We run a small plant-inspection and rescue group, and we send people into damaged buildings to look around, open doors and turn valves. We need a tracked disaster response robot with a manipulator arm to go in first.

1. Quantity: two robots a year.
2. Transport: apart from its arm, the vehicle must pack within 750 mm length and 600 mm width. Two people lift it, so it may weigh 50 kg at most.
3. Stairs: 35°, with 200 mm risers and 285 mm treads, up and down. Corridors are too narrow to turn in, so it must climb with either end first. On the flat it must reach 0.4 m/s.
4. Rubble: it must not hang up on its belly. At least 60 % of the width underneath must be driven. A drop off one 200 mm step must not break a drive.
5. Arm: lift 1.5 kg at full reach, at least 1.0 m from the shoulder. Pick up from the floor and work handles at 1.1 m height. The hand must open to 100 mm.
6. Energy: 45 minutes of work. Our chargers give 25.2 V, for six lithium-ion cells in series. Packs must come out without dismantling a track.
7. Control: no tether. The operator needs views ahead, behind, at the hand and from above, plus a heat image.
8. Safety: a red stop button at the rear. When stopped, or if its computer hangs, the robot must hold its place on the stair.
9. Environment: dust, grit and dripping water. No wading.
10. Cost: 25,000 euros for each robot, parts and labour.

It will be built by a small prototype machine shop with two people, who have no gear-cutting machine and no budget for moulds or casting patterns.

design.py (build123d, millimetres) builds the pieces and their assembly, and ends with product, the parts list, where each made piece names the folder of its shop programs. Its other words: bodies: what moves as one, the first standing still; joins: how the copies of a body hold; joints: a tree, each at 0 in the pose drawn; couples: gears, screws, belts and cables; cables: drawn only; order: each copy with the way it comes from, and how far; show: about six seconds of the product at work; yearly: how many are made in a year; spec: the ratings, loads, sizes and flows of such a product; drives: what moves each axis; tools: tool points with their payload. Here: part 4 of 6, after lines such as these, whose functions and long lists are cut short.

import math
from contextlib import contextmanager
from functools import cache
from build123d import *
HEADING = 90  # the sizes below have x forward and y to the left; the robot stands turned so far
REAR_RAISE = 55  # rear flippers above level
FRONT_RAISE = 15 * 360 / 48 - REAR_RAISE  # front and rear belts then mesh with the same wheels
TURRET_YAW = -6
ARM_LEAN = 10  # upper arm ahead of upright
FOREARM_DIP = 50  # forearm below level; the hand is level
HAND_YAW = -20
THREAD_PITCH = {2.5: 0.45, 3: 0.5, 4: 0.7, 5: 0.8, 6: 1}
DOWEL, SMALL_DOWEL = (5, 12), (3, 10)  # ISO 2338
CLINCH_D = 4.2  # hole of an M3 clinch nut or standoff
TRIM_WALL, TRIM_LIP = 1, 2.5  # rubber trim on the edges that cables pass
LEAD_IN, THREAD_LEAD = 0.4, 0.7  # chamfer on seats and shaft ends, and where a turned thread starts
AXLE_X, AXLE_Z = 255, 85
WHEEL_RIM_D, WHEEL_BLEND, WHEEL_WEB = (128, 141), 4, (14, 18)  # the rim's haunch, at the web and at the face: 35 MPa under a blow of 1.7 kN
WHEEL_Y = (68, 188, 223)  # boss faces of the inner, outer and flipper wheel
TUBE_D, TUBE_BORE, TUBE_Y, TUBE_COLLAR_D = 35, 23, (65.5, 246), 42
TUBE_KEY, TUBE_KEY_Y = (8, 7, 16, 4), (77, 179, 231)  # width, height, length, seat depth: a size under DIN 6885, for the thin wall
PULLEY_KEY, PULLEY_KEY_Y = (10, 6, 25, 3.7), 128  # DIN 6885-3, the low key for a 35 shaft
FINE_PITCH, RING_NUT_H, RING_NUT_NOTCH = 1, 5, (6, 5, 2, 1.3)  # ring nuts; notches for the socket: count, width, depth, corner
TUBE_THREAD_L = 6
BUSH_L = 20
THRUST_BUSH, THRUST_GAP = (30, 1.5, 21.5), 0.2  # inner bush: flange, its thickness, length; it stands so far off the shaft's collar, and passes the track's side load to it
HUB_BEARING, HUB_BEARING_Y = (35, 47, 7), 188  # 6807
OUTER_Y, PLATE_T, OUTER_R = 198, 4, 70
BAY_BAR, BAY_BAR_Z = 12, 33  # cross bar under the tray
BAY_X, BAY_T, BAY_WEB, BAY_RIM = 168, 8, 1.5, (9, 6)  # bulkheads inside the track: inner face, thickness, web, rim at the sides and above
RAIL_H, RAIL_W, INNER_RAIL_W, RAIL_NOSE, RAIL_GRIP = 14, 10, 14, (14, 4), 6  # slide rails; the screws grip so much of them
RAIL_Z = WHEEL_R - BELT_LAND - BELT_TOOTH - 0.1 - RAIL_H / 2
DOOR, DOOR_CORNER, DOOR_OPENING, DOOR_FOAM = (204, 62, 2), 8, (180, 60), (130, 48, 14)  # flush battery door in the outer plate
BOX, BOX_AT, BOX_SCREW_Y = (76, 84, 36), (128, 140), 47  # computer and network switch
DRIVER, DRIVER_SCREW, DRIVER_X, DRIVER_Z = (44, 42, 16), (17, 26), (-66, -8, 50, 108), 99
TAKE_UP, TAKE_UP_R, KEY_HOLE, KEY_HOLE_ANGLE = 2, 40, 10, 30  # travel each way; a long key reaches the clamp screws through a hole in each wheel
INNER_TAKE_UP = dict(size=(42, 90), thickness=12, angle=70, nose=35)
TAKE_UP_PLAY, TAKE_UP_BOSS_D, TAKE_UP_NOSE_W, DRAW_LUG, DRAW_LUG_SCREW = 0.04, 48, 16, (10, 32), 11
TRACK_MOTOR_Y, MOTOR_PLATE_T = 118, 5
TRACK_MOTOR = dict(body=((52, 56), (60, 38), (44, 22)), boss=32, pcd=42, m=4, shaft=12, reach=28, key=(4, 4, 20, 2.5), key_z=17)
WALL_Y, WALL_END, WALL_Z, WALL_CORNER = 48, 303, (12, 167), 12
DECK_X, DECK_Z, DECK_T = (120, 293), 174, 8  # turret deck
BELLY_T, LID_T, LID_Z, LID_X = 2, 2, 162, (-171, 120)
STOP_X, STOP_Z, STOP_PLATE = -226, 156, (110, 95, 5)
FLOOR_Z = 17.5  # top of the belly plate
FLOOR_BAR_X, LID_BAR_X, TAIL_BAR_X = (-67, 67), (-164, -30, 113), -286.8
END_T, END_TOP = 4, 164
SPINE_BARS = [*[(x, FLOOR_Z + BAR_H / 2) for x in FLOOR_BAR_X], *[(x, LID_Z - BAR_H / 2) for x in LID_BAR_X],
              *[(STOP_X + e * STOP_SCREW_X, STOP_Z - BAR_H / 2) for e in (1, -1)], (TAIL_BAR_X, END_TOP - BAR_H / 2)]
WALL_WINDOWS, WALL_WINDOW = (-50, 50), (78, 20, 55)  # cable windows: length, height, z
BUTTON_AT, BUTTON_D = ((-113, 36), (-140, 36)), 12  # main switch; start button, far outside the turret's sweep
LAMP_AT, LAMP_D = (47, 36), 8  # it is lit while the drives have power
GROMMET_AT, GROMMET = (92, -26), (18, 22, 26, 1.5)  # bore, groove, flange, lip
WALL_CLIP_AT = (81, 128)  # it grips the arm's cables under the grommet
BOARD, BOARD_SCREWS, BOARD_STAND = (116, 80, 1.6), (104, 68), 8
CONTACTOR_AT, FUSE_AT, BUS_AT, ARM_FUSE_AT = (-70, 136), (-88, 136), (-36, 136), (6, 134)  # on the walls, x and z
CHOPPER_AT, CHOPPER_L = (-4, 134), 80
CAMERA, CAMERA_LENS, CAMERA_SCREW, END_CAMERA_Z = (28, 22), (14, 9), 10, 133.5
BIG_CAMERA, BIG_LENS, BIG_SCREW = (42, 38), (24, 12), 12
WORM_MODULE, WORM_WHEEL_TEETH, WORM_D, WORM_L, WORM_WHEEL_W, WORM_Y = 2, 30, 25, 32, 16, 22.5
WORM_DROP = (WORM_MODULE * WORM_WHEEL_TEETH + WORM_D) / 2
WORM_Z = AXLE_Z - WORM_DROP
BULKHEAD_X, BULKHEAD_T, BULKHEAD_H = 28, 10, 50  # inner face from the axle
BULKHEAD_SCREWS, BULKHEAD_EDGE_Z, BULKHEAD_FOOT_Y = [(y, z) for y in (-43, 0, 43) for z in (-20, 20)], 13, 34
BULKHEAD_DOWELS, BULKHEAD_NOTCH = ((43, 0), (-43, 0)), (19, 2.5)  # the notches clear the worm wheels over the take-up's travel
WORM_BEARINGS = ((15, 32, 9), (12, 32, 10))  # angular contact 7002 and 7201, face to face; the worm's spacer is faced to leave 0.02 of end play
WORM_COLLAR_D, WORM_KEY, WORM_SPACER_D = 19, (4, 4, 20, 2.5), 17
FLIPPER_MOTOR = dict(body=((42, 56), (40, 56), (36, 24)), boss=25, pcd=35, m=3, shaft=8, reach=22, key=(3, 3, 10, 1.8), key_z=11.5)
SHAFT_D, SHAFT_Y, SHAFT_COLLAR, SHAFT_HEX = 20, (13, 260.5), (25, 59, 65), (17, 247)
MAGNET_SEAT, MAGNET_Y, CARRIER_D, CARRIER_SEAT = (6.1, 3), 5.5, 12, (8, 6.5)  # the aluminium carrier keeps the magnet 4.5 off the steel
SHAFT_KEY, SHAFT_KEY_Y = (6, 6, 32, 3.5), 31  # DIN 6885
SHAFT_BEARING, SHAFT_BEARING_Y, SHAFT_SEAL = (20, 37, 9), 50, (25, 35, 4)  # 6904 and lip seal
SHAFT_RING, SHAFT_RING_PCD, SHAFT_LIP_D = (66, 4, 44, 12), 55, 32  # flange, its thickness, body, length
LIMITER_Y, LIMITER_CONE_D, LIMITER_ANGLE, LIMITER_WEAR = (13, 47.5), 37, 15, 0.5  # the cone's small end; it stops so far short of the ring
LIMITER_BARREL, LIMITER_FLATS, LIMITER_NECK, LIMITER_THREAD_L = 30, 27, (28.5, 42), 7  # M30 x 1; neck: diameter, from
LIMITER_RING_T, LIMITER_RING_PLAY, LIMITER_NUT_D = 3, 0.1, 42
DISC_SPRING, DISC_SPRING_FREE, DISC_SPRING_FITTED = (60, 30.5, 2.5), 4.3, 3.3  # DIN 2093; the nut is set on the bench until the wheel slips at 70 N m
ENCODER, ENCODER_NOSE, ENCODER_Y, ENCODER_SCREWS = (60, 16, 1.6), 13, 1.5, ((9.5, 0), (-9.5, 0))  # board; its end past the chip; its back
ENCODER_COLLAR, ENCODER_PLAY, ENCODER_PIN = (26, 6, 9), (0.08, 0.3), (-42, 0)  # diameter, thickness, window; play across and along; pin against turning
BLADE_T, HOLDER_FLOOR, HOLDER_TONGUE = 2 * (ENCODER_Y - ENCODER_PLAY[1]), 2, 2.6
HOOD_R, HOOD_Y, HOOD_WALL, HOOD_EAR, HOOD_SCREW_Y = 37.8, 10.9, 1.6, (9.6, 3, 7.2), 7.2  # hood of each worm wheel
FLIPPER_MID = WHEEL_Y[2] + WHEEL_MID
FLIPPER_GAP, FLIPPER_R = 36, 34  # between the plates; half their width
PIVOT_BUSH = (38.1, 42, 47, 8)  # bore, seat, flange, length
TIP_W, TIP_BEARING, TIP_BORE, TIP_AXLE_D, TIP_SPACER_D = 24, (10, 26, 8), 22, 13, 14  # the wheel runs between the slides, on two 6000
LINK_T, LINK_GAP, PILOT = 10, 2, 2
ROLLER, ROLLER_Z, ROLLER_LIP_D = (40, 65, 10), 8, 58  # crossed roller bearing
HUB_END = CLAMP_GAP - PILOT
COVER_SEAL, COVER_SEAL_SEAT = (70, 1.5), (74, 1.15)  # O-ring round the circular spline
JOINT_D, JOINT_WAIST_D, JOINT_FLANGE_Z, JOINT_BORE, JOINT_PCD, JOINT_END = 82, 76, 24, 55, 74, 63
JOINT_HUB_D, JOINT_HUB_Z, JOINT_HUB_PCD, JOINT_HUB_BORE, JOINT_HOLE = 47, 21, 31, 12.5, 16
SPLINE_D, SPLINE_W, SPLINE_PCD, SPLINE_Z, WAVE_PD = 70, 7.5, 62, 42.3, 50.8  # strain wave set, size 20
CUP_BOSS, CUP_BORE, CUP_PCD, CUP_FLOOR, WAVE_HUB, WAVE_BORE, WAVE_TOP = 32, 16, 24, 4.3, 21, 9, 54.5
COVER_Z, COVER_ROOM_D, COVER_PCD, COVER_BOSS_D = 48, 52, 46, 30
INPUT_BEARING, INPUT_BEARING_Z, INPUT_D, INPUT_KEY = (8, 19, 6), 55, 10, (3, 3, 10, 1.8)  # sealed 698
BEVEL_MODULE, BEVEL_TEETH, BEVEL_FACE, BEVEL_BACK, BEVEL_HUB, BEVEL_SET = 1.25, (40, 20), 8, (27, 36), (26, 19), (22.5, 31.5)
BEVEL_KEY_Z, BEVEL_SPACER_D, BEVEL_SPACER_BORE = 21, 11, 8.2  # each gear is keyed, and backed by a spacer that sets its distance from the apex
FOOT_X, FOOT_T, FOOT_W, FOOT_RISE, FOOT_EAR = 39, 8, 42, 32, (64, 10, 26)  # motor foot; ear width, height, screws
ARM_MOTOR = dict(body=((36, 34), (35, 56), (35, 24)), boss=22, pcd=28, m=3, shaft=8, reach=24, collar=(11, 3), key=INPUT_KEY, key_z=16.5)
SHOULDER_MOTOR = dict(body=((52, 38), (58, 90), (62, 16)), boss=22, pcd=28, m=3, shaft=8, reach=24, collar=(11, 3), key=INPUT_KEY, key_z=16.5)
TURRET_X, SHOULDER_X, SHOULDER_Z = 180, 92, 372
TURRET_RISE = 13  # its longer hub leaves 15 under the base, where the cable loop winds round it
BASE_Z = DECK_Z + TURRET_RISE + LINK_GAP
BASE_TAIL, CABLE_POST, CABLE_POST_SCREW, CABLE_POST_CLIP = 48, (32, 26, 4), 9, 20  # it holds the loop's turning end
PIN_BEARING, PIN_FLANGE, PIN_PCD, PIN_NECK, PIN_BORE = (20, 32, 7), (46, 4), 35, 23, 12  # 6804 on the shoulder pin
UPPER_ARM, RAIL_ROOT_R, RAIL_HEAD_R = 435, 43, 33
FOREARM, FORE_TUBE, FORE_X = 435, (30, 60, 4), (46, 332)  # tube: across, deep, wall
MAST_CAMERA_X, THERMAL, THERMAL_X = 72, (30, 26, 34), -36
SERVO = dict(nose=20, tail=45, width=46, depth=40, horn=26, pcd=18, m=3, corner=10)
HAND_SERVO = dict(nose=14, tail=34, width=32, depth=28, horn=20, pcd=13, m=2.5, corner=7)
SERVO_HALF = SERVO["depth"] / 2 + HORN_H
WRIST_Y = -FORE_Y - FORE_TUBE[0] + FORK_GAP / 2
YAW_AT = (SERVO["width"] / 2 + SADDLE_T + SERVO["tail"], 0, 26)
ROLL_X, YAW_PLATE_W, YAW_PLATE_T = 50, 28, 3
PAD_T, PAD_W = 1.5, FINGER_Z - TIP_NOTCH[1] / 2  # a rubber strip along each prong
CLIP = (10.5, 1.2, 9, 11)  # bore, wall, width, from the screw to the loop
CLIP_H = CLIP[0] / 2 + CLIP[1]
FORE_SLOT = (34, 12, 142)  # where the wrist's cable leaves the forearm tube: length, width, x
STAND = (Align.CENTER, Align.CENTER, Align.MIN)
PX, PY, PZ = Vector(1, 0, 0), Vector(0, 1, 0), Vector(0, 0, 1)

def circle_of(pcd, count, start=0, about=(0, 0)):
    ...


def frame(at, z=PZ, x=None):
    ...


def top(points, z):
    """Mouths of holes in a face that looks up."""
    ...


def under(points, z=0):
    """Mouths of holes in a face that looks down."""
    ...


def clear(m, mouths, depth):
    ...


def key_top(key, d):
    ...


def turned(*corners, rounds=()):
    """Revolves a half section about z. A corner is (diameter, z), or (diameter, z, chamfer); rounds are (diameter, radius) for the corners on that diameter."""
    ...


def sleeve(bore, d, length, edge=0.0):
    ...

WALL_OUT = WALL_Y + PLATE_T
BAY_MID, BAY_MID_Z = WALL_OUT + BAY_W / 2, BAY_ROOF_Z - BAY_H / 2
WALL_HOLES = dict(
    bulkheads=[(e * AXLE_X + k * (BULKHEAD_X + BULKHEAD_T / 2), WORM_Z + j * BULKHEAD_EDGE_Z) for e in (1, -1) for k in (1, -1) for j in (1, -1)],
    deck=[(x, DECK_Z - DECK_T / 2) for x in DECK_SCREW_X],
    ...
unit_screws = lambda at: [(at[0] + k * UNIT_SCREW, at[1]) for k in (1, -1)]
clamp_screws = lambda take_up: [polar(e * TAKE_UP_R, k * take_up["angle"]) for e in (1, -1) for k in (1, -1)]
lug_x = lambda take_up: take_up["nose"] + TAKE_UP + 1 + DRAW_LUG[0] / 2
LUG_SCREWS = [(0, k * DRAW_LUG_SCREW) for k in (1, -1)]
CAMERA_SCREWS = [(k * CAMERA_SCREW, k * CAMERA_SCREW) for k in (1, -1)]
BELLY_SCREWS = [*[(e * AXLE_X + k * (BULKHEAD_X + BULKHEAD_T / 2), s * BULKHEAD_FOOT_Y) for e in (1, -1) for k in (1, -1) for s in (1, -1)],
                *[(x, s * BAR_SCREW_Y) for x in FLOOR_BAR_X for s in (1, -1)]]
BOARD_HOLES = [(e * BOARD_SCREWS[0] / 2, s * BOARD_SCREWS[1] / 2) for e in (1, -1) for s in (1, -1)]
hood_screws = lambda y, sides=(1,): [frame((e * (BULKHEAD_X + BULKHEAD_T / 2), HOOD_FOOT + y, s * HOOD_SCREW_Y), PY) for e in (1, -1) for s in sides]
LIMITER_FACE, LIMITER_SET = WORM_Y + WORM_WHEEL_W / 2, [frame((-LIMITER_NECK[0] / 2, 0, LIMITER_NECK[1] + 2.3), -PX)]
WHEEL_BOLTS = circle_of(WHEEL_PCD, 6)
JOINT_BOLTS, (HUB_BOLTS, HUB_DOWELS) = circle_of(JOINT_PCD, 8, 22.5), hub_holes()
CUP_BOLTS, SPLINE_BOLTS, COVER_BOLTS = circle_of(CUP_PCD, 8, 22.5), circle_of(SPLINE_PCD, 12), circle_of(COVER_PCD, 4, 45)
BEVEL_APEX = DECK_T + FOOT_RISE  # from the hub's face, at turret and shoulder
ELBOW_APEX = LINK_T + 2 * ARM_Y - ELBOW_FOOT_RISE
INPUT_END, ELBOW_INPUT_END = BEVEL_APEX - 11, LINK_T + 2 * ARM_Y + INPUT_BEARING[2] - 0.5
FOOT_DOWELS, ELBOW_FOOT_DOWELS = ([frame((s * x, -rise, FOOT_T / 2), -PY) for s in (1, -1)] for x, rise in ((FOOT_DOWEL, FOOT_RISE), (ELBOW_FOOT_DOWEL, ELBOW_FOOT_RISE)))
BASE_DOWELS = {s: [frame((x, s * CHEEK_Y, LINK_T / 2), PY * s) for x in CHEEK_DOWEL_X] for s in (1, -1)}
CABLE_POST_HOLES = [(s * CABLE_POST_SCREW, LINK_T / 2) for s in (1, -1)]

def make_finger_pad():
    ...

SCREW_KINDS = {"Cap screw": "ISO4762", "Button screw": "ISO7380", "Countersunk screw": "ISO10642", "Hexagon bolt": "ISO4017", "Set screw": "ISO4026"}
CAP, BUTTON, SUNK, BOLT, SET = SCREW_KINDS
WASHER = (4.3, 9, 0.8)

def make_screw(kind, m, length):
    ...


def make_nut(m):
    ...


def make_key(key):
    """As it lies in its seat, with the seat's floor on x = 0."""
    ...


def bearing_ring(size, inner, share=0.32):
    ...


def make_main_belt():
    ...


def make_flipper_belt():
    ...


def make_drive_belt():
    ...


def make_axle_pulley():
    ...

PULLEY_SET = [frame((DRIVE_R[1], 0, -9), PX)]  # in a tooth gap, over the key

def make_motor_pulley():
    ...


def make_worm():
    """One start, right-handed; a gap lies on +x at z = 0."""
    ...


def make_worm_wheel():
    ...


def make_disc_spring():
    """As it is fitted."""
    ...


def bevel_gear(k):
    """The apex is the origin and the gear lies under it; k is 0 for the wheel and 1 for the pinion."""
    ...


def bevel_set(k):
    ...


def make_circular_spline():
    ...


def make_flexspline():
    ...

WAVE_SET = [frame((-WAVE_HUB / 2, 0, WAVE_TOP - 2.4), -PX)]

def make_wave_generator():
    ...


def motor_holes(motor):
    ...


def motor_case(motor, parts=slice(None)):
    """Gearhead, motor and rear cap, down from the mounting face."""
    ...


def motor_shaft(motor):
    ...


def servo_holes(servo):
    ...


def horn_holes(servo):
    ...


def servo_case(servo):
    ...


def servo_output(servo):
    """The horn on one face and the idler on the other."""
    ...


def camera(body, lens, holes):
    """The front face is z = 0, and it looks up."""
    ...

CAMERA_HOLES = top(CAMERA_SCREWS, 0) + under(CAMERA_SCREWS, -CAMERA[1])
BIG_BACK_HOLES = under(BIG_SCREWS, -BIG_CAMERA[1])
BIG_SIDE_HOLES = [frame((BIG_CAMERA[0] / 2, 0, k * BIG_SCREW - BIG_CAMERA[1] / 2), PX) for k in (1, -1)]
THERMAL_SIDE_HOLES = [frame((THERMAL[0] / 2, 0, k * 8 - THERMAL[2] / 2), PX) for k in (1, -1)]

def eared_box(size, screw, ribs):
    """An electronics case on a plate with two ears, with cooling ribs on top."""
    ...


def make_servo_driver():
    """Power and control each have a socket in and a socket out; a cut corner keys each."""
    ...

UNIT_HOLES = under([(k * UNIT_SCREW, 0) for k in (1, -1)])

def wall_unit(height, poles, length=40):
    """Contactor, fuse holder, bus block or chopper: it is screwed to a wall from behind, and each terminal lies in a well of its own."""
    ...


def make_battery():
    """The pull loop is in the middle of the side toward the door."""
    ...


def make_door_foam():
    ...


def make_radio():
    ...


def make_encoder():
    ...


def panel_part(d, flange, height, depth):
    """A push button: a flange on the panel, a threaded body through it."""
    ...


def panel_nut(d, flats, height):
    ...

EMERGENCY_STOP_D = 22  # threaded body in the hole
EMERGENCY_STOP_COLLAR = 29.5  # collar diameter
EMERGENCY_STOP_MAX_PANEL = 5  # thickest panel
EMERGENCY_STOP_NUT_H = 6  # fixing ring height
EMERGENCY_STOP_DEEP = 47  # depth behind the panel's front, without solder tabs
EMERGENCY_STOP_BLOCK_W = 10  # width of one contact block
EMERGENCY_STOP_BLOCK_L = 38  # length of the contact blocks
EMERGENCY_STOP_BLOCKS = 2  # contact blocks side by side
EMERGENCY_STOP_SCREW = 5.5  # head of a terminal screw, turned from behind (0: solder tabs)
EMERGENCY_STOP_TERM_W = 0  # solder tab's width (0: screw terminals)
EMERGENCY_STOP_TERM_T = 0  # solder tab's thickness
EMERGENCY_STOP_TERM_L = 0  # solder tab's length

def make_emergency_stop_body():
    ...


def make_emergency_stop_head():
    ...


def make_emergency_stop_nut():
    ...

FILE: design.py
def make_emergency_stop_contacts():
    top = -EMERGENCY_STOP_MAX_PANEL - EMERGENCY_STOP_NUT_H - 2
    with BuildPart() as contacts:
        with Locations((0, 0, top - 3)):
            Box(EMERGENCY_STOP_COLLAR, EMERGENCY_STOP_COLLAR, 6)  # coupling on the body's end
        fillet(contacts.edges().filter_by(Axis.Z), 2)
        with Locations((0, 0, (top - 6 - EMERGENCY_STOP_DEEP) / 2)):
            with GridLocations(EMERGENCY_STOP_BLOCK_W, 0, EMERGENCY_STOP_BLOCKS, 1):
                Box(EMERGENCY_STOP_BLOCK_W - 0.3, EMERGENCY_STOP_BLOCK_L, EMERGENCY_STOP_DEEP + top - 6)
        if EMERGENCY_STOP_SCREW:
            with GridLocations(EMERGENCY_STOP_BLOCK_W, EMERGENCY_STOP_BLOCK_L, EMERGENCY_STOP_BLOCKS, 2):
                with Locations((0, 0, 8 - EMERGENCY_STOP_DEEP)):
                    Box(4.5, 12, 4.5, mode=Mode.SUBTRACT)  # the wire goes in at the block's end
            with GridLocations(EMERGENCY_STOP_BLOCK_W, EMERGENCY_STOP_BLOCK_L - 10, EMERGENCY_STOP_BLOCKS, 2):
                with Locations((0, 0, -EMERGENCY_STOP_DEEP)):
                    Cylinder(EMERGENCY_STOP_SCREW / 2 + 0.5, 6, mode=Mode.SUBTRACT)
                with Locations((0, 0, 2.2 - EMERGENCY_STOP_DEEP)):
                    Cylinder(EMERGENCY_STOP_SCREW / 2, 2.4)  # terminal screw, sunk
                with Locations((0, 0, 1 - EMERGENCY_STOP_DEEP)):
                    Box(EMERGENCY_STOP_SCREW, 1, 1.6, mode=Mode.SUBTRACT)
        else:
            with Locations((0, 0, -EMERGENCY_STOP_DEEP - EMERGENCY_STOP_TERM_L / 2)):
                with GridLocations(EMERGENCY_STOP_BLOCK_W, EMERGENCY_STOP_BLOCK_L - 1.6 * EMERGENCY_STOP_TERM_W, EMERGENCY_STOP_BLOCKS, 2):
                    Box(EMERGENCY_STOP_TERM_W, EMERGENCY_STOP_TERM_T, EMERGENCY_STOP_TERM_L)
    return contacts.part


def make_cable_clip():
    """A P-clip: the screw is on the z axis, the loop lies toward +x and the cables run along y."""
    bore, wall, width, reach = CLIP
    with BuildPart() as clip:
        with BuildSketch(Plane.XZ):
            with Locations((-4.5, 0)):
                Rectangle(reach + 4.5, 2 * wall, align=(Align.MIN, Align.MIN))
            with Locations((reach, CLIP_H)):
                Circle(CLIP_H)
                Circle(bore / 2, mode=Mode.SUBTRACT)
        extrude(amount=width / 2, both=True)
        clear(3, top([(0, 0)], 2 * wall), 2 * wall)
    return clip.part


def make_clinch_nut():
    with BuildPart() as nut:
        turned((3, -0.9), (CLINCH_D, -0.9), (CLINCH_D, 0), (6.3, 0), (6.3, 1.5), (3, 1.5))
    return nut.part


def make_dowel(size=DOWEL):
    with BuildPart() as pin:
        turned((0, 0), (size[0], 0, size[0] / 10), (*size, size[0] / 10), (0, size[1]))
    return pin.part


def make_grommet():
    bore, groove, flange, lip = GROMMET
    with BuildPart() as ring:
        turned((bore, -lip, 1), (flange, -lip, 0.5), (flange, 0), (groove, 0), (groove, LID_T), (flange, LID_T), (flange, LID_T + lip, 0.5), (bore, LID_T + lip, 1))
    return ring.part


def edge_trim(length, width, wall):
    """A channel strip laid round a slot in a wall that stands from z = 0."""
    with BuildPart() as trim:
        for grow, start, height in ((TRIM_LIP, -TRIM_WALL, TRIM_WALL), (0, 0, wall), (TRIM_LIP, wall, TRIM_WALL)):
            with BuildSketch(Plane.XY.offset(start)):
                SlotOverall(length + 2 * grow, width + 2 * grow)
                SlotOverall(length - 2 * TRIM_WALL, width - 2 * TRIM_WALL, mode=Mode.SUBTRACT)
            extrude(amount=height)
    return trim.part


def make_pivot_bush():
    bore, seat, flange, length = PIVOT_BUSH
    with BuildPart() as bush:
        turned((bore, -1.5), (flange, -1.5), (flange, 0), (seat, 0), (seat, length - 1.5, 0.4), (bore, length - 1.5))
    return bush.part


def make_thrust_bush():
    (flange, thick, length), bore = THRUST_BUSH, SHAFT_D + 0.04
    with BuildPart() as bush:
        turned((bore, 0, 0.3), (flange, 0), (flange, thick), (TUBE_BORE, thick), (TUBE_BORE, length, LEAD_IN), (bore, length))
    return bush.part


def make_shaft_seal():
    d, outside, width = SHAFT_SEAL
    with BuildPart() as seal:
        turned((outside - 2.4, 0), (outside, 0, 0.3), (outside, width), (d + 1, width), (d, 1.6), (d, 1), (d + 3, 1), (d + 3, width - 1), (outside - 2.4, width - 1))
    return seal.part


# ================================================================ parts list: name -> (function, entry)
ALU, HARD_ALU, SHEET_ALU, STEEL = "aluminium 6061-T6", "aluminium 7075-T6", "aluminium 5052-H32", "alloy steel 42CrMo4"
BRIGHT, BLACK, DARK = "aluminium", "black paint", "dark grey paint"
PARTS = {}


def made(material, finish, *names, like=None):
    for name in names:
        folder = (like or name).lower().replace(" ", "_")
        PARTS[name] = (globals()["make_" + folder], {"folder": folder, "material": material, "finish": finish})


def bought(name, function, title, material=None, finish=None, grams=None, **more):
    entry = {"bought": title, "material": material, "finish": finish, "grams": grams, **more}
    PARTS[name] = (function, {key: value for key, value in entry.items() if value is not None})


def xyz(v):
    return [round(c, 4) + 0.0 for c in v]


def way(place):
    return place.z_axis.direction


def threads(m, mouths, depth, male=False, pitch=None):
    return [{"male": male, "d": m, "pitch": pitch or THREAD_PITCH[m], "from": xyz(mouth.position), "to": xyz(mouth.position - way(mouth) * depth)} for mouth in mouths]


made(ALU, BRIGHT, "Right spine wall", "Left spine wall", "Spine bar", "Worm bulkhead", "Flipper motor plate", "Hatch", "Outer plate", "Battery door", "Guide strip", "Bay bar",
     "Track motor plate", "Motor post", "Shaft bearing ring", "Hub bearing ring", "Wheel spacer", "Flipper post", "Shaft cap", "Joint housing", "Joint cover", "Joint spacer",
     "Motor foot", "Elbow motor foot", "Turret deck", "Turret base", "Right cheek", "Left cheek", "Shoulder pin", "Right rail", "Left rail", "Front cross plate", "Top bar",
     "Forearm root", "Forearm tube", "Fork plate", "Fork post", "Wrist saddle", "Yaw plate", "Palm", "Hand plate", "Left outer plate", "Front bay bulkhead", "Rear bay bulkhead",
     "Inner take up", "Outer take up", "Draw lug", "Short spacer", "Magnet carrier", "Turret spacer", "Bevel spacer", "Elbow bevel spacer", "Cable post")
made(HARD_ALU, BRIGHT, "Wheel tube", "Outer flipper plate", "Inner flipper plate", "Flipper hub", "Joint hub", "Turret hub", "Driven finger", "Following finger", "Axle nut")
made(SHEET_ALU, BRIGHT, "Belly plate", "Tray", "Bay roof", "Battery strap")
made(ALU, BLACK, "End cover", "Tension bridge", "Shoulder drum", "Rear cross plate", "Camera stalk", "Mast tube", "Mast link", "Camera bar")
made(ALU, "black anodised aluminium", "Shoulder housing", like="Joint housing")
made(ALU, "black anodised aluminium", "Shoulder cover", "Mast head")
made(HARD_ALU, "black anodised aluminium", "Wheel hub")
made(ALU, DARK, "Deck lid")
made(SHEET_ALU, "grey paint", "Turret apron")
made(STEEL, "blackened steel", "Flipper shaft", "Worm shaft", "Input shaft", "Turret input shaft", "Elbow input shaft", "Limiter hub", "Limiter flange", "Limiter nut")
made("steel C45", "blackened steel", "Tip axle", "Worm spacer", "Finger pivot")
made("acetal (POM)", "black plastic", "Track wheel", "Tip wheel", "Flipper slide", "Encoder collar")
made("HDPE", "#1c2a4a plastic", "Slide rail", "Inner ground rail", "Outer ground rail", "Skid")
made("PETG", "#f2d41c plastic", "Stop plate", "Finger tip")
made("PETG", "white plastic", "Aerial cover", "Mast foot")
made("PETG", "black plastic", "Encoder holder", "Bevel guard", "Cable sleeve", "Worm hood", "Right belt guard", "Left belt guard")
made("PETG", "dark grey plastic", "Camera perch")
made("FR4", "green plastic", "Power board")
for name, m, end, length, male in (("Wheel tube", TUBE_D, TUBE_Y[1], TUBE_THREAD_L, True), ("Axle nut", TUBE_D, RING_NUT_H, RING_NUT_H, False),
                                   ("Limiter hub", LIMITER_BARREL, LIMITER_NECK[1], LIMITER_THREAD_L, True), ("Limiter nut", LIMITER_BARREL, RING_NUT_H, RING_NUT_H, False)):
    PARTS[name][1]["threads"] = threads(m, top([(0, 0)], end), length, male, FINE_PITCH)

bought("Main belt", make_main_belt, "track belt T10, 145 wide, 1500 long, closed by a pin joint, two guides, 30 bonded lugs", "rubber", "black rubber", 1400)
bought("Flipper belt", make_flipper_belt, "track belt T10, 56 wide, endless, 900 long, one guide, 20 bonded lugs", "rubber", "black rubber", 340)
bought("Drive belt", make_drive_belt, "high-torque timing belt, round-tooth 5 mm, carbon cord, 25 wide, endless, 475 long, 95 teeth", "rubber", "black rubber", 46)
bought("Axle pulley", make_axle_pulley, "timing pulley HTD 5M, 60 teeth, 25 mm belt, one flange, bore 35, keyway 10", "aluminium", BRIGHT, 250)
bought("Motor pulley", make_motor_pulley, "timing pulley HTD 5M, 30 teeth, 25 mm belt, one flange, bore 12, keyway", "aluminium", BRIGHT, 118, threads=threads(4, PULLEY_SET, 16))
bought("Worm", make_worm, "ground worm, module 2, one start, right-handed, bore 12, keyway", "alloy steel", "steel", 90)
bought("Worm wheel", make_worm_wheel, "worm wheel, aluminium bronze, module 2, 30 teeth, bored to a 30 degree cone", "bronze", "brass", 200)
bought("Disc spring", make_disc_spring, "disc spring DIN 2093 {} x {} x {}, free height {}, 6.7 kN as fitted".format(*DISC_SPRING, DISC_SPRING_FREE), "spring steel", "blackened steel", 41)
bought("Bevel wheel", lambda: bevel_gear(0), "bevel gear, module 1.25, 40 teeth, bore 8, keyway 3", "steel", "steel", 85, threads=threads(4, bevel_set(0), 7.5))
bought("Bevel pinion", lambda: bevel_gear(1), "bevel gear, module 1.25, 20 teeth, bore 8, keyway 3", "steel", "steel", 35, threads=threads(4, bevel_set(1), 4))
WAVE = "strain wave reducer, high-torque cup component set 20, 100 to 1, 52 N m"
bought("Circular spline", make_circular_spline, WAVE, "cast iron", "grey steel", 130)
bought("Flexspline", make_flexspline, WAVE, "alloy steel", "bright steel", 56)
bought("Wave generator", make_wave_generator, WAVE, "bearing steel", "bright steel", 84, threads=threads(3, WAVE_SET, 6))
for name, size, title, grams in (
        ("Worm bearing", WORM_BEARINGS[0], "angular contact ball bearing 7002, 25 degrees, 15 x 32 x 9", 30),
        ("Thrust bearing", WORM_BEARINGS[1], "angular contact ball bearing 7201, 40 degrees, 12 x 32 x 10", 36),
        ("Tip bearing", TIP_BEARING, "BEARING 6000", None), ("Input bearing", INPUT_BEARING, "BEARING 698", None), ("Pin bearing", PIN_BEARING, "BEARING 6804", None),
        ("Shaft bearing", SHAFT_BEARING, "sealed ball bearing 6904, 20 x 37 x 9", 36), ("Hub bearing", HUB_BEARING, "sealed ball bearing 6807, 35 x 47 x 7", 28),
        ("Roller bearing", ROLLER, "sealed crossed roller bearing 40 x 65 x 10, 10.6 kN", 150)):
    for ring, share in (("inner", 0.35), ("outer", 0.65)):
        bought(f"{name} {ring} ring", lambda size=size, ring=ring: bearing_ring(size, ring == "inner"), title, *(("bearing steel", "steel", round(grams * share)) if grams else ()))
for name, motor, title, finish, grams in (
        ("Track motor", TRACK_MOTOR, "flat brushless planetary gear motor 24 V 200 W, 26 to 1, 125 rpm, 11 N m, spring brake 0.4 N m, encoder", "steel", 1090),
        ("Flipper motor", FLIPPER_MOTOR, "brushless planetary gear motor 42 mm, 24 V 100 W, 26 to 1, 165 rpm, 4.4 N m, spring brake 0.1 N m, encoder", "steel", 770),
        ("Arm motor", ARM_MOTOR, "brushless planetary gear motor 36 mm, 24 V 50 W, 5 to 1, 1350 rpm, 0.27 N m, spring brake, multi-turn absolute encoder", "steel", 400),
        ("Shoulder motor", SHOULDER_MOTOR, "brushless planetary gear motor 58 mm, 24 V 90 W, 4 to 1, 750 rpm, 0.9 N m, spring brake, multi-turn absolute encoder", BLACK, 850)):
    bought(name, lambda motor=motor: motor_case(motor, slice(0, 2 if motor is SHOULDER_MOTOR else 3)), title, "steel", finish, grams, threads=threads(motor["m"], motor_holes(motor), 8))
    bought(name + " shaft", lambda motor=motor: motor_shaft(motor), title, "steel", "steel", 15)
bought("Shoulder brake", lambda: motor_case(SHOULDER_MOTOR, slice(2, 3)), title, "aluminium", BRIGHT, 140)
for name, servo, title, grams in (("Wrist servo", SERVO, "CAN bus servo 24 V 30 W, 350 to 1, 6 N m rated, 10 N m peak, absolute encoder, spring brake 0.03 N m on the motor", 195),
                                  ("Hand servo", HAND_SERVO, "CAN bus servo 24 V 15 W, 350 to 1, 4 N m rated, 5 N m peak, absolute encoder, spring brake 0.015 N m on the motor", 100)):
    bought(name, lambda servo=servo: servo_case(servo), title, "aluminium", "black plastic", grams, threads=threads(servo["m"], servo_holes(servo), 5.5))
    bought(name + " horn", lambda servo=servo: servo_output(servo), title, "aluminium", BRIGHT, 15, threads=threads(servo["m"], horn_holes(servo), 6))
for name, key in (("Wheel key", TUBE_KEY), ("Pulley key", PULLEY_KEY), ("Shaft key", SHAFT_KEY), ("Worm key", WORM_KEY), ("Input key", INPUT_KEY),
                  ("Track motor key", TRACK_MOTOR["key"]), ("Flipper motor key", FLIPPER_MOTOR["key"])):  # the motors' keys are those that their shafts come with
    bought(name, lambda key=key: make_key(key), "parallel key DIN 6885{} A {} x {} x {}".format("-3" * (key is PULLEY_KEY), *key), "steel", "steel", round(key[0] * key[1] * key[2] * 0.0072, 1))
bought("Shaft bush", lambda: sleeve(SHAFT_D + 0.02, TUBE_BORE, BUSH_L, 0.3), "wrapped bush, PTFE-lined, 20 x 23 x 20", "bronze", "brass", 15)
bought("Thrust bush", make_thrust_bush, "flanged polymer bush, fibre-filled and self-lubricating, 20 x 23 x 21.5, flange 30 x 1.5", "pa6", "dark grey plastic", 4)
bought("Pivot bush", make_pivot_bush, "flanged polymer bush 38 x 42 x 8", "acetal (POM)", "black plastic", 4)
bought("Shaft seal", make_shaft_seal, "shaft seal 25 x 35 x 4, NBR", "rubber NBR", "black rubber", 3)
bought("Limiter spacer", lambda: sleeve(SHAFT_D + 0.1, SHAFT_COLLAR[0], SHAFT_BEARING_Y - LIMITER_Y[1]), "spacer sleeve 20 x 25 x 2.5", "steel", "steel", 3)
bought("Tip spacer", lambda: sleeve(TIP_BEARING[0] + 0.1, TIP_SPACER_D, (FLIPPER_GAP - TIP_W) / 2), "spacer sleeve 10 x 14 x 6", "steel", "steel", 3.5)
bought("Washer", lambda: sleeve(*WASHER), "ISO7089 M4")
bought("Large washer", lambda: sleeve(5.3, 15, 1.2), "large washer DIN 9021 M5", "steel", "zinc steel", 1.5)
bought("Pinion spacer", lambda: sleeve(ARM_MOTOR["shaft"] + 0.1, BEVEL_SPACER_D, FOOT_X + FOOT_T - BEVEL_BACK[1] - ARM_MOTOR["collar"][1]), "ground spacer sleeve 8 x 11 x 8", "steel", "steel", 2.7)
bought("Cover seal", lambda: Torus(sum(COVER_SEAL) / 2, COVER_SEAL[1] / 2), "ORING {}x{}".format(*COVER_SEAL))
bought("Magnet", lambda: Cylinder(3, 3, align=STAND), "encoder magnet 6 x 3, magnetised across its diameter", "neodymium", "chrome", 0.6)
bought("Standoff", lambda: sleeve(3, CLINCH_D, BOARD_STAND), "STANDOFF M3x8")
bought("Clinch nut", make_clinch_nut, "CLINCH M3")
bought("Dowel", make_dowel, "ISO2338 {}x{}".format(*DOWEL))
bought("Small dowel", lambda: make_dowel(SMALL_DOWEL), "ISO2338 {}x{}".format(*SMALL_DOWEL))
bought("Door foam", make_door_foam, "self-adhesive foam pad {} x {} x {} with a window".format(*DOOR_FOAM), "foam", "black foam", 6)
bought("Finger pad", make_finger_pad, f"self-adhesive rubber strip {PAD_W:g} x {PAD_T}, 48 long", "rubber", "black rubber", 1)
bought("Flipper encoder", make_encoder, "absolute magnetic encoder board with a forked tail, 14 bit, 5 V", "FR4", "green plastic", 5)
bought("Servo driver", make_servo_driver, "brushless servo driver 24 V 15 A, 30 A peak, CAN, safe torque off input that also cuts its brake output, keyed sockets", "aluminium", "blue paint", 55)
bought("Camera hub", lambda: eared_box(DRIVER, DRIVER_SCREW, 2), "network switch, 5 ports, 12 V 2 W, with power for cameras", "aluminium", BLACK, 45)
bought("Computer", lambda: eared_box(BOX, (BOX[0] / 2 - 8, BOX_SCREW_Y), 11), "embedded computer 12 V 25 W with CAN port, 3.3 V GPIO and inertial sensor", "aluminium", BLACK, 330)
bought("Network switch", lambda: eared_box(BOX, (BOX[0] / 2 - 8, BOX_SCREW_Y), 3), "network switch, 6 ports, 12 V 4 W, with power for cameras", "aluminium", "grey paint", 180)
bought("Battery", make_battery, "lithium-ion battery pack 6S, 25.2 V when full, 7 Ah, 150 Wh, 30 A, with protection board, thermistor, ideal diode, keyed plug, charging socket and webbing pull loop", "lithium cells", "blue plastic", 1050)
bought("Contactor", lambda: wall_unit(35, 2), "contactor 60 A, coil 24 V 3 W, shrouded terminals", "pa6", "black plastic", 110, threads=threads(4, UNIT_HOLES, 8))
bought("Main fuse", lambda: wall_unit(21, 3), "shrouded two-way fuse holder with fuses 40 A and 5 A, 58 V", "pa6", "red plastic", 40, threads=threads(4, UNIT_HOLES, 8))
bought("Bus block", lambda: wall_unit(21, 4), "shrouded two-pole terminal block 60 A", "pa6", "grey plastic", 50, threads=threads(4, UNIT_HOLES, 8))
bought("Arm fuse", lambda: wall_unit(21, 4), "shrouded two-pole terminal block with fuse 10 A 58 V", "pa6", "red plastic", 35, threads=threads(4, UNIT_HOLES, 8))
bought("Brake chopper", lambda: wall_unit(21, 2, CHOPPER_L), "brake chopper, on at 27 V, with resistor 2.2 ohm in an aluminium case, 330 W peak", "aluminium", BRIGHT, 110,
       threads=threads(4, UNIT_HOLES, 8))
bought("Radio", make_radio, "Wi-Fi radio module 5 GHz with patch aerials, 5 V 3 W, on adhesive foam", "FR4", "green plastic", 20)
bought("Camera", lambda: camera(CAMERA, CAMERA_LENS, CAMERA_HOLES), "network camera 28 mm, wide lens, 12 V 1.5 W", "aluminium", "black plastic", 35, threads=threads(3, CAMERA_HOLES, 6))
bought("Zoom camera", lambda: camera(BIG_CAMERA, BIG_LENS, BIG_BACK_HOLES + BIG_SIDE_HOLES), "network camera 42 mm with microphone, 12 V 3 W", "aluminium", "black plastic", 85,
       threads=threads(3, BIG_BACK_HOLES + BIG_SIDE_HOLES, 6))
bought("Thermal camera", lambda: camera(THERMAL[::2], (18, 8), THERMAL_SIDE_HOLES), "network thermal camera 30 mm, 12 V 1 W", "aluminium", "black plastic", 45, threads=threads(3, THERMAL_SIDE_HOLES, 6))
for name, title, size, finish, grams in (("Main switch", "latching push switch 12 mm, stainless, 24 V 5 A", (BUTTON_D, 17, 8, 18), "chrome", 12),
                                         ("Start button", "momentary push button 12 mm, black, 24 V 3 A", (BUTTON_D, 15, 3, 18), "blackened steel", 12),
                                         ("Pilot lamp", "LED pilot lamp 8 mm, 24 V 0.3 W", (LAMP_D, 10, 3, 12), "chrome", 4)):
    bought(name, lambda size=size: panel_part(*size), title, "stainless steel", finish, grams, threads=threads(size[0], top([(0, 0)], 0), 10, True, 0.75))
    bought(name + " nut", lambda d=size[0]: panel_nut(d, d + 2, 2.5), title, "brass", "chrome", grams / 10, threads=threads(size[0], top([(0, 0)], 0), 2.5, pitch=0.75))
bought("Grommet", make_grommet, "open rubber grommet, bore 18, for a 22 hole in 2 mm sheet", "rubber", "grey rubber", 1.5)
bought("Window trim", lambda: edge_trim(*WALL_WINDOW[:2], PLATE_T), "rubber edge trim for 4 mm, 180 long", "rubber", "black rubber", 2.4)
bought("Slot trim", lambda: edge_trim(*FORE_SLOT[:2], FORE_TUBE[2]), "rubber edge trim for 4 mm, 82 long", "rubber", "black rubber", 1.1)
STOP = "emergency stop button 22 mm, 30 mm head, twist release, 2 NC"
bought("Stop button body", make_emergency_stop_body, STOP, "pa6", "black plastic", 14, threads=threads(EMERGENCY_STOP_D, under([(0, 0)], -13), 12.5, True, 1.5))
bought("Stop button head", make_emergency_stop_head, STOP, "pa6", "red plastic", 9)
bought("Stop button nut", make_emergency_stop_nut, STOP, "pa6", "grey plastic", 4, threads=threads(EMERGENCY_STOP_D, under([(0, 0)], -8), EMERGENCY_STOP_NUT_H, pitch=1.5))
bought("Stop button contacts", make_emergency_stop_contacts, STOP, "pa6", "grey plastic", 28)
bought("Cable clip", make_cable_clip, "nylon P-clip for 10 mm, M3", "pa6", "white plastic", 0.9)


# ================================================================ assembly, in the order in which it is built
PLACES, BODIES, JOINS, JOINTS, COUPLES, DRIVES = {}, {"chassis": []}, [], [], [], []
ORDER = [[]]  # the robot's steps, then those of the groups that lie on the bench
CHASSIS, HOME = "chassis", Location()


def world(v):
    return xyz(Vector(v).rotate(Axis.Z, HEADING))


def put(name, place, body):
    PLACES.setdefault(name, []).append(Rot(0, 0, HEADING) * place)
    BODIES.setdefault(body, []).append(copy := f"{name}-{len(PLACES[name])}")
    return copy


def step(copies, source=None, travel=0, **how):
    """source is the way that they come from, or a list of moves from their place outward."""
    if ORDER[-1] and source:
        how.update({"path": [world(move) for move in source]} if isinstance(source, list) else {"from": world(source), "travel": travel})
    ORDER[-1].append({"put": list(copies), **how})


def fit(name, place, body, travel=20, source=None, **how):
    """One copy comes from the +z side of its own frame (from the -z side, if travel is negative), or from source."""
    step([copy := put(name, place, body)], None if "in_place" in how else source or way(place) * math.copysign(1, travel), abs(travel), **how)
    return copy


@contextmanager
def bench(name, source, travel=0):
    """What is fitted inside is built aside, and then comes from source as one."""
    ORDER.append([])
    yield
    steps = ORDER.pop()
    ORDER[-1].append({"group": name, "steps": steps})
    step(["@" + name], source, travel)


def screws(kind, m, length, place, mouths, body, deep=3):
    name = f"{kind} M{m}x{length}"
    bought(name, lambda: make_screw(kind, m, length), f"{SCREW_KINDS[kind]} M{m}x{length}")
    by_way = {}
    for mouth in mouths:
        by_way.setdefault(tuple(xyz(way(place * mouth))), []).append(put(name, place * mouth, body))
    for source, copies in by_way.items():
        step(copies, source, length + deep)


def set_screw(m, length, place, mouth, seat, body):
    """Its tip bears on a face that lies seat from the shaft's axis."""
    out = way(mouth)
    screws(SET, m, length, place, [Pos(out * (seat + length - mouth.position.dot(out))) * mouth], body)


def nuts(m, place, mouths, body):
    name = f"Nut M{m}"
    bought(name, lambda: make_nut(m), f"ISO10511 M{m}")
    step([put(name, place * mouth, body) for mouth in mouths], way(place * mouths[0]), 12)


def pair(names, place, bodies, travel):
    """The fixed and the moving part of one unit."""
    places = place if isinstance(place, tuple) else (place, place)
    step(copies := [put(*item) for item in zip(names, places, bodies)], way(places[0]) * math.copysign(1, travel), abs(travel))
    return copies


def bearing(name, place, inner_body, outer_body, travel):
    return pair((f"{name} inner ring", f"{name} outer ring"), place, (inner_body, outer_body), travel)


def key(name, size, d, place, z, body):
    return fit(name, place * Pos(d / 2 - size[3], 0, z), body, 10, place.x_axis.direction)


def press(*copies):
    JOINS.append([*copies, "press"])


def pressed(name, place, mouths, host, body, travel=10):
    """Clinch nuts or dowels, pressed into their host."""
    step(copies := [put(name, place * mouth, body) for mouth in mouths], way(place * mouths[0]), travel)
    for copy in copies:
        press(copy, host)


def dowels(place, mouths, host, body, size=DOWEL):
    """They stand half out of their holes."""
    pressed("Dowel" if size == DOWEL else "Small dowel", place, [mouth * up(-size[1] / 2) for mouth in mouths], host, body)


def cable_clip(place, body):
    fit("Cable clip", place, body, 10)
    screws(BUTTON, 3, 6, place, top([(0, 0)], 2 * CLIP[1]), body)


def hinge(name, on, place, limits=None, moves=None, **more):
    JOINTS.append({"name": name, "type": "hinge", "on": on, "moves": moves or name, "at": world(place.position), "axis": world(way(place)), **({"range": limits} if limits else {}), **more})


def drive(joint, by, rated, peak, speed):
    """Every motor has a spring brake."""
    DRIVES.append({"joint": joint, "by": by, "rated": rated, "peak": peak, "speed": speed, "brake": True})


SIDES, ENDS = {1: "left", -1: "right"}, {1: "front", -1: "rear"}
up = lambda z: Pos(0, 0, z)
FLIP = Rot(180, 0, 0)
RAISE = {1: FRONT_RAISE, -1: 180 - REAR_RAISE}


def side(s, x, y, z, angle=0):
    """z outward on that side; x turned up from forward by angle."""
    return frame((x, s * y, z), PY * s, PX) * Rot(0, 0, -s * angle)


def outward(s, points, y):
    return [side(s, x, y, z) for x, z in points]


def inward(s, points, y):
    return [side(-s, x, -y, z) for x, z in points]


def end_frame(e):
    """At the worms' height under an axle, x toward that end of the robot."""
    return Location((e * AXLE_X, 0, WORM_Z), (0, 0, 90 - 90 * e))


def bay_end(e, s):
    return frame((e * (BAY_X + BAY_T / 2) - s * BAY_T / 2, s * BAY_MID, BAY_MID_Z), PX * s, PY * s)


TURRET = Location((TURRET_X, 0, 0), (0, 0, TURRET_YAW))
UPPER = TURRET * Location((SHOULDER_X, 0, SHOULDER_Z), (0, ARM_LEAN - 90, 0))
ELBOW_BEND = 90 - ARM_LEAN + FOREARM_DIP
FORE = UPPER * Location((UPPER_ARM, 0, 0), (0, ELBOW_BEND, 0))
WRIST = FORE * Location((FOREARM, WRIST_Y, 0), (0, -FOREARM_DIP, 0))
YAW = WRIST * Location(YAW_AT, (0, 0, HAND_YAW))
HAND = YAW * Pos(ROLL_X + SERVO_HALF, 0, 0)
FLIPPER_PARTS = {}  # (end, side) -> copies that later steps refer to


def worm_drive(e):
    """Two gearmotors, their plate, two bulkheads and two worms."""
    end = end_frame(e)
    across = lambda x: end * frame((x, 0, 0), PX, PY)
    motor_x = -BULKHEAD_X - BULKHEAD_T - MOTOR_PLATE_T
    corners = {s: (f"{ENDS[e]} {SIDES[s]} worm", end * frame((0, e * s * WORM_Y, 0), PX, PZ)) for s in SIDES}
    fit("Flipper motor plate", across(motor_x), CHASSIS)
    for s, (worm, axis) in corners.items():
        FLIPPER_PARTS[e, s] = {"motor": pair(("Flipper motor", "Flipper motor shaft"), axis * up(motor_x), (CHASSIS, worm), -30)}
        screws(SUNK, 3, 10, axis * up(motor_x + MOTOR_PLATE_T), motor_holes(FLIPPER_MOTOR), CHASSIS)
        key("Flipper motor key", FLIPPER_MOTOR["key"], FLIPPER_MOTOR["shaft"], axis, motor_x + FLIPPER_MOTOR["key_z"], worm)
    with bench(f"{ENDS[e]} bulkhead", way(across(0)), 25):
        near = fit("Worm bulkhead", bulkhead := across(motor_x + MOTOR_PLATE_T), CHASSIS)
        dowels(bulkhead, under(BULKHEAD_DOWELS), near, CHASSIS, SMALL_DOWEL)
    screws(CAP, 4, 12, across(motor_x), under(BULKHEAD_SCREWS), CHASSIS)
    far_rings = []
    for s, (worm, axis) in corners.items():
        with bench(worm, way(axis), 25):
            shaft = fit("Worm shaft", axis, worm)
            rings = bearing("Worm bearing", axis * up(-BULKHEAD_X - BULKHEAD_T), worm, CHASSIS, -15)
            key("Worm key", WORM_KEY, WORM_BEARINGS[1][0], axis, 0, worm)
            FLIPPER_PARTS[e, s]["worm"] = fit("Worm", axis, worm, 60)
            fit("Worm spacer", axis * up(WORM_L / 2), worm, 25)
            thrust = bearing("Thrust bearing", axis * up(BULKHEAD_X), worm, CHASSIS, 15)
        press(rings[0], shaft), press(thrust[0], shaft), press(rings[1], near)
        far_rings.append(thrust[1])
        hinge(worm, CHASSIS, axis * FLIP)
    far = fit("Worm bulkhead", across(BULKHEAD_X), CHASSIS, 15)
    for ring in far_rings:
        press(ring, far)

def worm_case(e):
    """The encoders, both flipper shafts with their worm wheels, and the hoods over them."""
    blade = end_frame(e) * frame((0, 0, WORM_DROP), -PY, PX)
    with bench(f"{ENDS[e]} encoders", PZ, 30):
        holder = fit("Encoder holder", blade, CHASSIS)
        JOINS.append([fit("Small dowel", blade * Pos(*ENCODER_PIN, -SMALL_DOWEL[1] / 2), CHASSIS, 10), holder, "glue"])
        for k, face in enumerate((blade, blade * FLIP), 1):
            with bench(f"{ENDS[e]} encoder {k}", PX * e, 30):
                fit("Flipper encoder", board := face * up(ENCODER_Y), CHASSIS)
                fit("Encoder collar", board * up(ENCODER[2]), CHASSIS, 10)
                screws(BUTTON, 2.5, 6, board, under(ENCODER_SCREWS), CHASSIS)
    for s in SIDES:
        flipper_shaft(e, s)
        fit("Worm hood", hood := frame((e * AXLE_X, 0, AXLE_Z), PY * s, PX * -s), CHASSIS, 60, PZ)
        screws(CAP, 3, 10, hood, hood_screws(HOLDER_FLOOR + HOOD_EAR[1]), CHASSIS)


def clamp_take_up(take_up, place, draw_bolt):
    """The draw bolt sets the axle 2 each way, for 300 N in each run of the belt; here it is clamped in the middle"""
    width = DRAW_LUG[0]
    fit("Draw lug", lug := place * Pos(lug_x(take_up), 0), CHASSIS, 10)
    for mouth in top(LUG_SCREWS, width):
        fit("Washer", lug * mouth, CHASSIS, 8)
    screws(BUTTON, 4, 14, lug, top(LUG_SCREWS, width + WASHER[2]), CHASSIS)
    screws(draw_bolt, 5, 20, lug, [frame((width / 2, 0, width / 2), PX)], CHASSIS)
    screws(BUTTON, 5, 16, place, top(clamp_screws(take_up), take_up["thickness"]), CHASSIS)


def spine_side(s):
    """A wall with what is screwed to it from the spine's inside, and its switchgear."""
    fit(f"{SIDES[s].title()} spine wall", frame((0, s * WALL_Y, 0), PY * s, PX * -s), CHASSIS)
    fit("Bay bar", frame((0, s * BAY_MID, BAY_BAR_Z), PZ, PY * s), CHASSIS, 10, PY * s)
    for e in ENDS:
        fit(f"{ENDS[e].title()} bay bulkhead", bay_end(e, s), CHASSIS, 10, PY * s)
    for place in outward(s, WALL_HOLES["posts"], WALL_OUT):
        fit("Motor post", place, CHASSIS, 10)
    screws(SUNK, 4, 12, HOME, inward(s, WALL_HOLES["bay"], WALL_Y), CHASSIS)
    screws(SUNK, 5, 12, HOME, inward(s, WALL_HOLES["posts"], WALL_Y), CHASSIS)
    for place in outward(s, [(x, WALL_WINDOW[2]) for x in WALL_WINDOWS], WALL_Y):
        fit("Window trim", place, CHASSIS, in_place="wound")
    if s < 0:
        cable_clip(inward(s, [WALL_CLIP_AT], WALL_Y)[0], CHASSIS)
    for name, at in {1: [("Contactor", CONTACTOR_AT), ("Brake chopper", CHOPPER_AT)], -1: [("Main fuse", FUSE_AT), ("Bus block", BUS_AT), ("Arm fuse", ARM_FUSE_AT)]}[s]:
        fit(name, inward(s, [at], WALL_Y)[0], CHASSIS, 10)
        screws(SUNK, 4, 10, HOME, outward(s, unit_screws(at), WALL_OUT), CHASSIS)


def flipper_shaft(e, s):
    flipper, parts = f"{ENDS[e]} {SIDES[s]} flipper", FLIPPER_PARTS[e, s]
    axis, still = side(s, e * AXLE_X, 0, AXLE_Z, RAISE[e] + 180), side(s, e * AXLE_X, 0, AXLE_Z)
    gear = side(s, e * AXLE_X, 0, AXLE_Z, -90)
    with bench(flipper + " limiter", PZ, 120):  # the wheel slips on its cone over 70 N m; here it moves with the shaft
        fit("Limiter hub", axis, flipper)
        wheel = fit("Worm wheel", gear * up(WORM_Y), flipper, 35)
        fit("Limiter flange", axis * up(LIMITER_FACE) * Rot(0, 0, 90), flipper)
        fit("Disc spring", seat := axis * up(LIMITER_FACE + LIMITER_RING_T), flipper)
        fit("Limiter nut", seat * up(DISC_SPRING_FITTED), flipper)
    with bench(flipper + " shaft", PY * s, 55):
        ring = fit("Inner take up" if e > 0 else "Shaft bearing ring", still * up(WALL_OUT), CHASSIS)
        rings = bearing("Shaft bearing", still * up(SHAFT_BEARING_Y), flipper, CHASSIS, -12)
        seal = fit("Shaft seal", still * up(WALL_OUT + SHAFT_RING[3] - SHAFT_SEAL[2]), CHASSIS, 8)
        shaft = fit("Flipper shaft", axis, flipper, 65)
        fit("Limiter spacer", axis * up(LIMITER_Y[1]), flipper, -50)
        key("Shaft key", SHAFT_KEY, SHAFT_D, axis, SHAFT_KEY_Y, flipper)
        carrier = fit("Magnet carrier", axis, flipper, -10)
        magnet = fit("Magnet", axis * up(MAGNET_Y), flipper, -6)
    press(rings[0], shaft), press(rings[1], ring), press(seal, ring)
    JOINS.extend([[carrier, shaft, "glue"], [magnet, carrier, "glue"]])
    if e > 0:
        clamp_take_up(INNER_TAKE_UP, still * up(WALL_OUT), BOLT)  # it lies inside the belt, where a spanner reaches it across the spine's nose
    else:
        screws(CAP, 4, 8, still, top(circle_of(SHAFT_RING_PCD, 4, 45), WALL_OUT + SHAFT_RING[1]), CHASSIS)
    set_screw(4, 4, axis, LIMITER_SET[0], SHAFT_D / 2, flipper)
    hinge(flipper, CHASSIS, end_frame(e) * frame((0, e * s * FLIPPER_MID, WORM_DROP), -PY), [-180, 180])
    COUPLES.append({"follows": f"{ENDS[e]} {SIDES[s]} worm", "drive": flipper, "ratio": WORM_WHEEL_TEETH, "between": [parts["worm"], wheel]})
    drive(flipper, parts["motor"], 55, 70, 30)


LATE_BARS = [(x, z) for x, z in SPINE_BARS if x < STOP_X or x == LID_BAR_X[-1]]  # they lie over the rear hoods and the turret's motor
EARLY_BARS = [at for at in SPINE_BARS if at not in LATE_BARS]


def spine():
    with bench("left wall", PY, 20):
        spine_side(1)
    for e in ENDS:
        with bench(f"{ENDS[e]} worm drive", -PY, 20):
            worm_drive(e)
    for x, z in EARLY_BARS:
        fit("Spine bar", frame((x, 0, z), PZ, PY), CHASSIS, 20, -PY)
    screws(SUNK, 4, 10, HOME, outward(1, WALL_HOLES["bulkheads"] + EARLY_BARS, WALL_OUT), CHASSIS)
    with bench("right wall", -PY, 45):
        spine_side(-1)
    screws(SUNK, 4, 10, HOME, outward(-1, WALL_HOLES["bulkheads"] + EARLY_BARS, WALL_OUT), CHASSIS)
    for e in ENDS:
        cover = end_frame(e) * frame((BULKHEAD_X + BULKHEAD_T, 0, 0), PX, PY)
        worm_case(e)
        with bench(f"{ENDS[e]} cover", PX * e, 40):
            fit("End cover", cover, CHASSIS)
            fit("Camera", eye := cover * Pos(0, END_CAMERA_Z - WORM_Z), CHASSIS, -15)
            screws(BUTTON, 3, 8, eye, top(CAMERA_SCREWS, END_T), CHASSIS)
        screws(BUTTON, 4, 12, cover, top(BULKHEAD_SCREWS, END_T), CHASSIS)
    with bench("belly", -PZ, 20):
        belly = fit("Belly plate", floor := up(FLOOR_Z - BELLY_T), CHASSIS)
        for place in top(BOARD_HOLES, 0):
            press(fit("Standoff", floor * place, CHASSIS, -10), belly)
        fit("Power board", floor * up(BOARD_STAND), CHASSIS, 10)
        screws(BUTTON, 3, 6, floor, top(BOARD_HOLES, BOARD_STAND + BOARD[2]), CHASSIS)
    screws(BUTTON, 3, 8, floor, under(BELLY_SCREWS), CHASSIS)


def cartridge(name, fixed, moving, parent, child, shaft="Input shaft", housing=("Joint housing", "Joint cover"), rise=0):
    """fixed and moving are the joint's frames on the link before and the link after; rise lengthens the hub below them."""
    rotor, kind = name + " input", "Turret" if rise else "Joint"
    hub = fit(kind + " hub", fixed, parent)
    dowels(fixed, under(HUB_DOWELS, HUB_END - rise), hub, parent)
    rollers = bearing("Roller bearing", fixed * up(ROLLER_Z), parent, child, -25 - rise)
    fit(kind + " spacer", fixed * up(-rise), parent, -15 - rise)
    near = bearing("Input bearing", fixed * up(HUB_END - rise), rotor, parent, -10)
    fit("Flexspline", fixed, parent, 10)
    screws(CAP, 5, 12, fixed, top(CUP_BOLTS, JOINT_HUB_Z + CUP_FLOOR), parent)
    case = fit(housing[0], moving, child, 45)
    spline = fit("Circular spline", moving, child, 12)
    fit("Cover seal", moving * up(COVER_Z - COVER_SEAL_SEAT[1] / 2), child, 10)
    with bench(rotor, way(fixed), (ELBOW_INPUT_END if name == "elbow" else INPUT_END + rise) + 55):
        spindle = fit(shaft, fixed, rotor)
        key("Input key", INPUT_KEY, WAVE_BORE, fixed, (SPLINE_Z + WAVE_TOP) / 2, rotor)
        wave = fit("Wave generator", fixed, rotor, 25)
        set_screw(3, 5, fixed, WAVE_SET[0], WAVE_BORE / 2, rotor)
    with bench(name + " cover", way(fixed), 18):
        cover = fit(housing[1], moving, child)
        far = bearing("Input bearing", fixed * up(INPUT_BEARING_Z), rotor, child, -18)
    screws(CAP, 3, 25, moving, top(SPLINE_BOLTS, JOINT_END - 3.5), child)
    for copies in ((rollers[0], hub), (rollers[1], case), (near[0], spindle), (near[1], hub), (far[0], spindle), (far[1], cover)):
        press(*copies)
    hinge(rotor, parent, fixed)
    COUPLES.append({"follows": rotor, "drive": name, "ratio": 101, "between": [wave, spline], "unit": True})
    return spindle


def bevel_wheel(name, fixed, apex):
    rotor, elbow, d = name + " input", apex == ELBOW_APEX, INPUT_BEARING[0]
    fit("Elbow bevel spacer" if elbow else "Bevel spacer", fixed * up(BEVEL_BACK[0] - apex), rotor, -140 if elbow else -35)
    key("Input key", INPUT_KEY, d, fixed, BEVEL_KEY_Z - apex, rotor)
    wheel = fit("Bevel wheel", place := fixed * up(-apex) * FLIP, rotor, 55 if elbow else 20)
    set_screw(4, 6, place, bevel_set(0)[0], key_top(INPUT_KEY, d), rotor)
    return wheel


def joint_motor(name, fixed, apex, parent, wheel, motor="Arm motor"):
    """Foot, gearmotor and pinion, square to the joint's axis; gives the foot's place and the motor's copies."""
    elbow, rotor = apex == ELBOW_APEX, name + " motor"
    face = (-FOOT_X - FOOT_T, 0, -apex)
    foot, axis = fixed * frame(face, PX, PY if elbow else -PY), fixed * frame(face, PX, -PZ)
    plate = fit("Elbow motor foot" if elbow else "Motor foot", foot, parent)
    dowels(foot, ELBOW_FOOT_DOWELS if elbow else FOOT_DOWELS, plate, parent, SMALL_DOWEL)
    copies = pair((motor, motor + " shaft"), axis, (parent, rotor), -28)
    if motor == "Shoulder motor":
        ORDER[-1][-1]["put"].append(put("Shoulder brake", axis, parent))
    screws(SUNK, 3, 14, axis * up(FOOT_T), motor_holes(ARM_MOTOR), parent)
    fit("Pinion spacer", axis * up(ARM_MOTOR["collar"][1]), rotor, 25)
    key("Input key", INPUT_KEY, ARM_MOTOR["shaft"], axis, ARM_MOTOR["key_z"], rotor)
    pinion = fit("Bevel pinion", place := axis * up(FOOT_X + FOOT_T), rotor, 20)
    set_screw(4, 4, place, bevel_set(1)[0], key_top(INPUT_KEY, ARM_MOTOR["shaft"]), rotor)
    hinge(rotor, parent, axis)
    COUPLES.append({"follows": rotor, "drive": name + " input", "ratio": BEVEL_TEETH[0] / BEVEL_TEETH[1], "between": [pinion, wheel]})
    return foot, copies


FOOT_SCREWS = [frame((s * FOOT_EAR[2], FOOT_EAR[1] - FOOT_RISE, FOOT_T / 2), PY) for s in SIDES]
POST = TURRET * frame((-BASE_TAIL, 0, BASE_Z), -PX, -PY)


def turret_drive():
    fixed, moving = Pos(TURRET_X, 0, DECK_Z), TURRET * up(DECK_Z + TURRET_RISE)
    hinge("turret", CHASSIS, fixed, [-170 - TURRET_YAW, 170 - TURRET_YAW])
    with bench("turret drive", PZ, 70):
        cartridge("turret", fixed * up(TURRET_RISE), moving, CHASSIS, "turret", "Turret input shaft", rise=TURRET_RISE)
        base = fit("Turret base", moving * up(LINK_GAP), "turret", -45)
        for mouths in BASE_DOWELS.values():
            dowels(moving * up(LINK_GAP), mouths, base, "turret")
        screws(SUNK, 4, 16, moving, under(JOINT_BOLTS, LINK_GAP), "turret")
        fit("Turret deck", fixed * up(-DECK_T), CHASSIS, -35)
        screws(SUNK, 4, 14, fixed, under(HUB_BOLTS, -DECK_T), CHASSIS)
        wheel = bevel_wheel("turret", fixed, BEVEL_APEX)
        with bench("turret motor", -PZ, 30):
            foot, motor = joint_motor("turret", fixed, BEVEL_APEX, CHASSIS, wheel)
        screws(CAP, 4, 16, foot, FOOT_SCREWS, CHASSIS)
    fit("Cable post", POST, "turret", 10)
    screws(BUTTON, 3, 10, POST, top(CABLE_POST_HOLES, CABLE_POST[2]), "turret")
    cable_clip(POST * Pos(-CLIP[3], CABLE_POST_CLIP, CABLE_POST[2]), "turret")
    for x, z in LATE_BARS:
        fit("Spine bar", frame((x, 0, z), PZ, PY), CHASSIS, 25)
    for s in SIDES:
        screws(BUTTON, 4, 14, HOME, outward(s, WALL_HOLES["deck"], WALL_OUT), CHASSIS)
        screws(SUNK, 4, 10, HOME, outward(s, LATE_BARS, WALL_OUT), CHASSIS)
    drive("turret", motor, 25, 60, 40)


def track_wheel(e, s, k, axle, travel):
    """The inner, outer or flipper wheel with its hub and key; the key holes of all three lie in line."""
    axis, holed = (side(s, e * AXLE_X, 0, AXLE_Z, FRONT_RAISE + angle) for angle in (0, KEY_HOLE_ANGLE))
    seat = up(WHEEL_Y[k]) * (FLIP if k == 1 else HOME)
    key("Wheel key", TUBE_KEY, TUBE_D, axis, TUBE_KEY_Y[k], axle)
    with bench(f"{axle} wheel {k + 1}", PY * s, travel):
        fit("Wheel hub", axis * seat, axle)
        wheel = fit("Track wheel", holed * seat, axle)
        screws(BUTTON, 4, 10, axis * seat, top(WHEEL_BOLTS, WHEEL_WEB[1]), axle)
    return wheel


def slide_rails(ground, s, y, travel):
    """The top and the ground rail on a plate's face that lies at y and looks toward side s."""
    for k, name in ((1, "Slide rail"), (-1, ground)):
        fit(name, frame((0, y, AXLE_Z + k * RAIL_Z), PY * s, PX * -s * k), CHASSIS, travel)
    screws(CAP, 4, 10, HOME, outward(s, WALL_HOLES["rails"], s * y + RAIL_GRIP), CHASSIS)
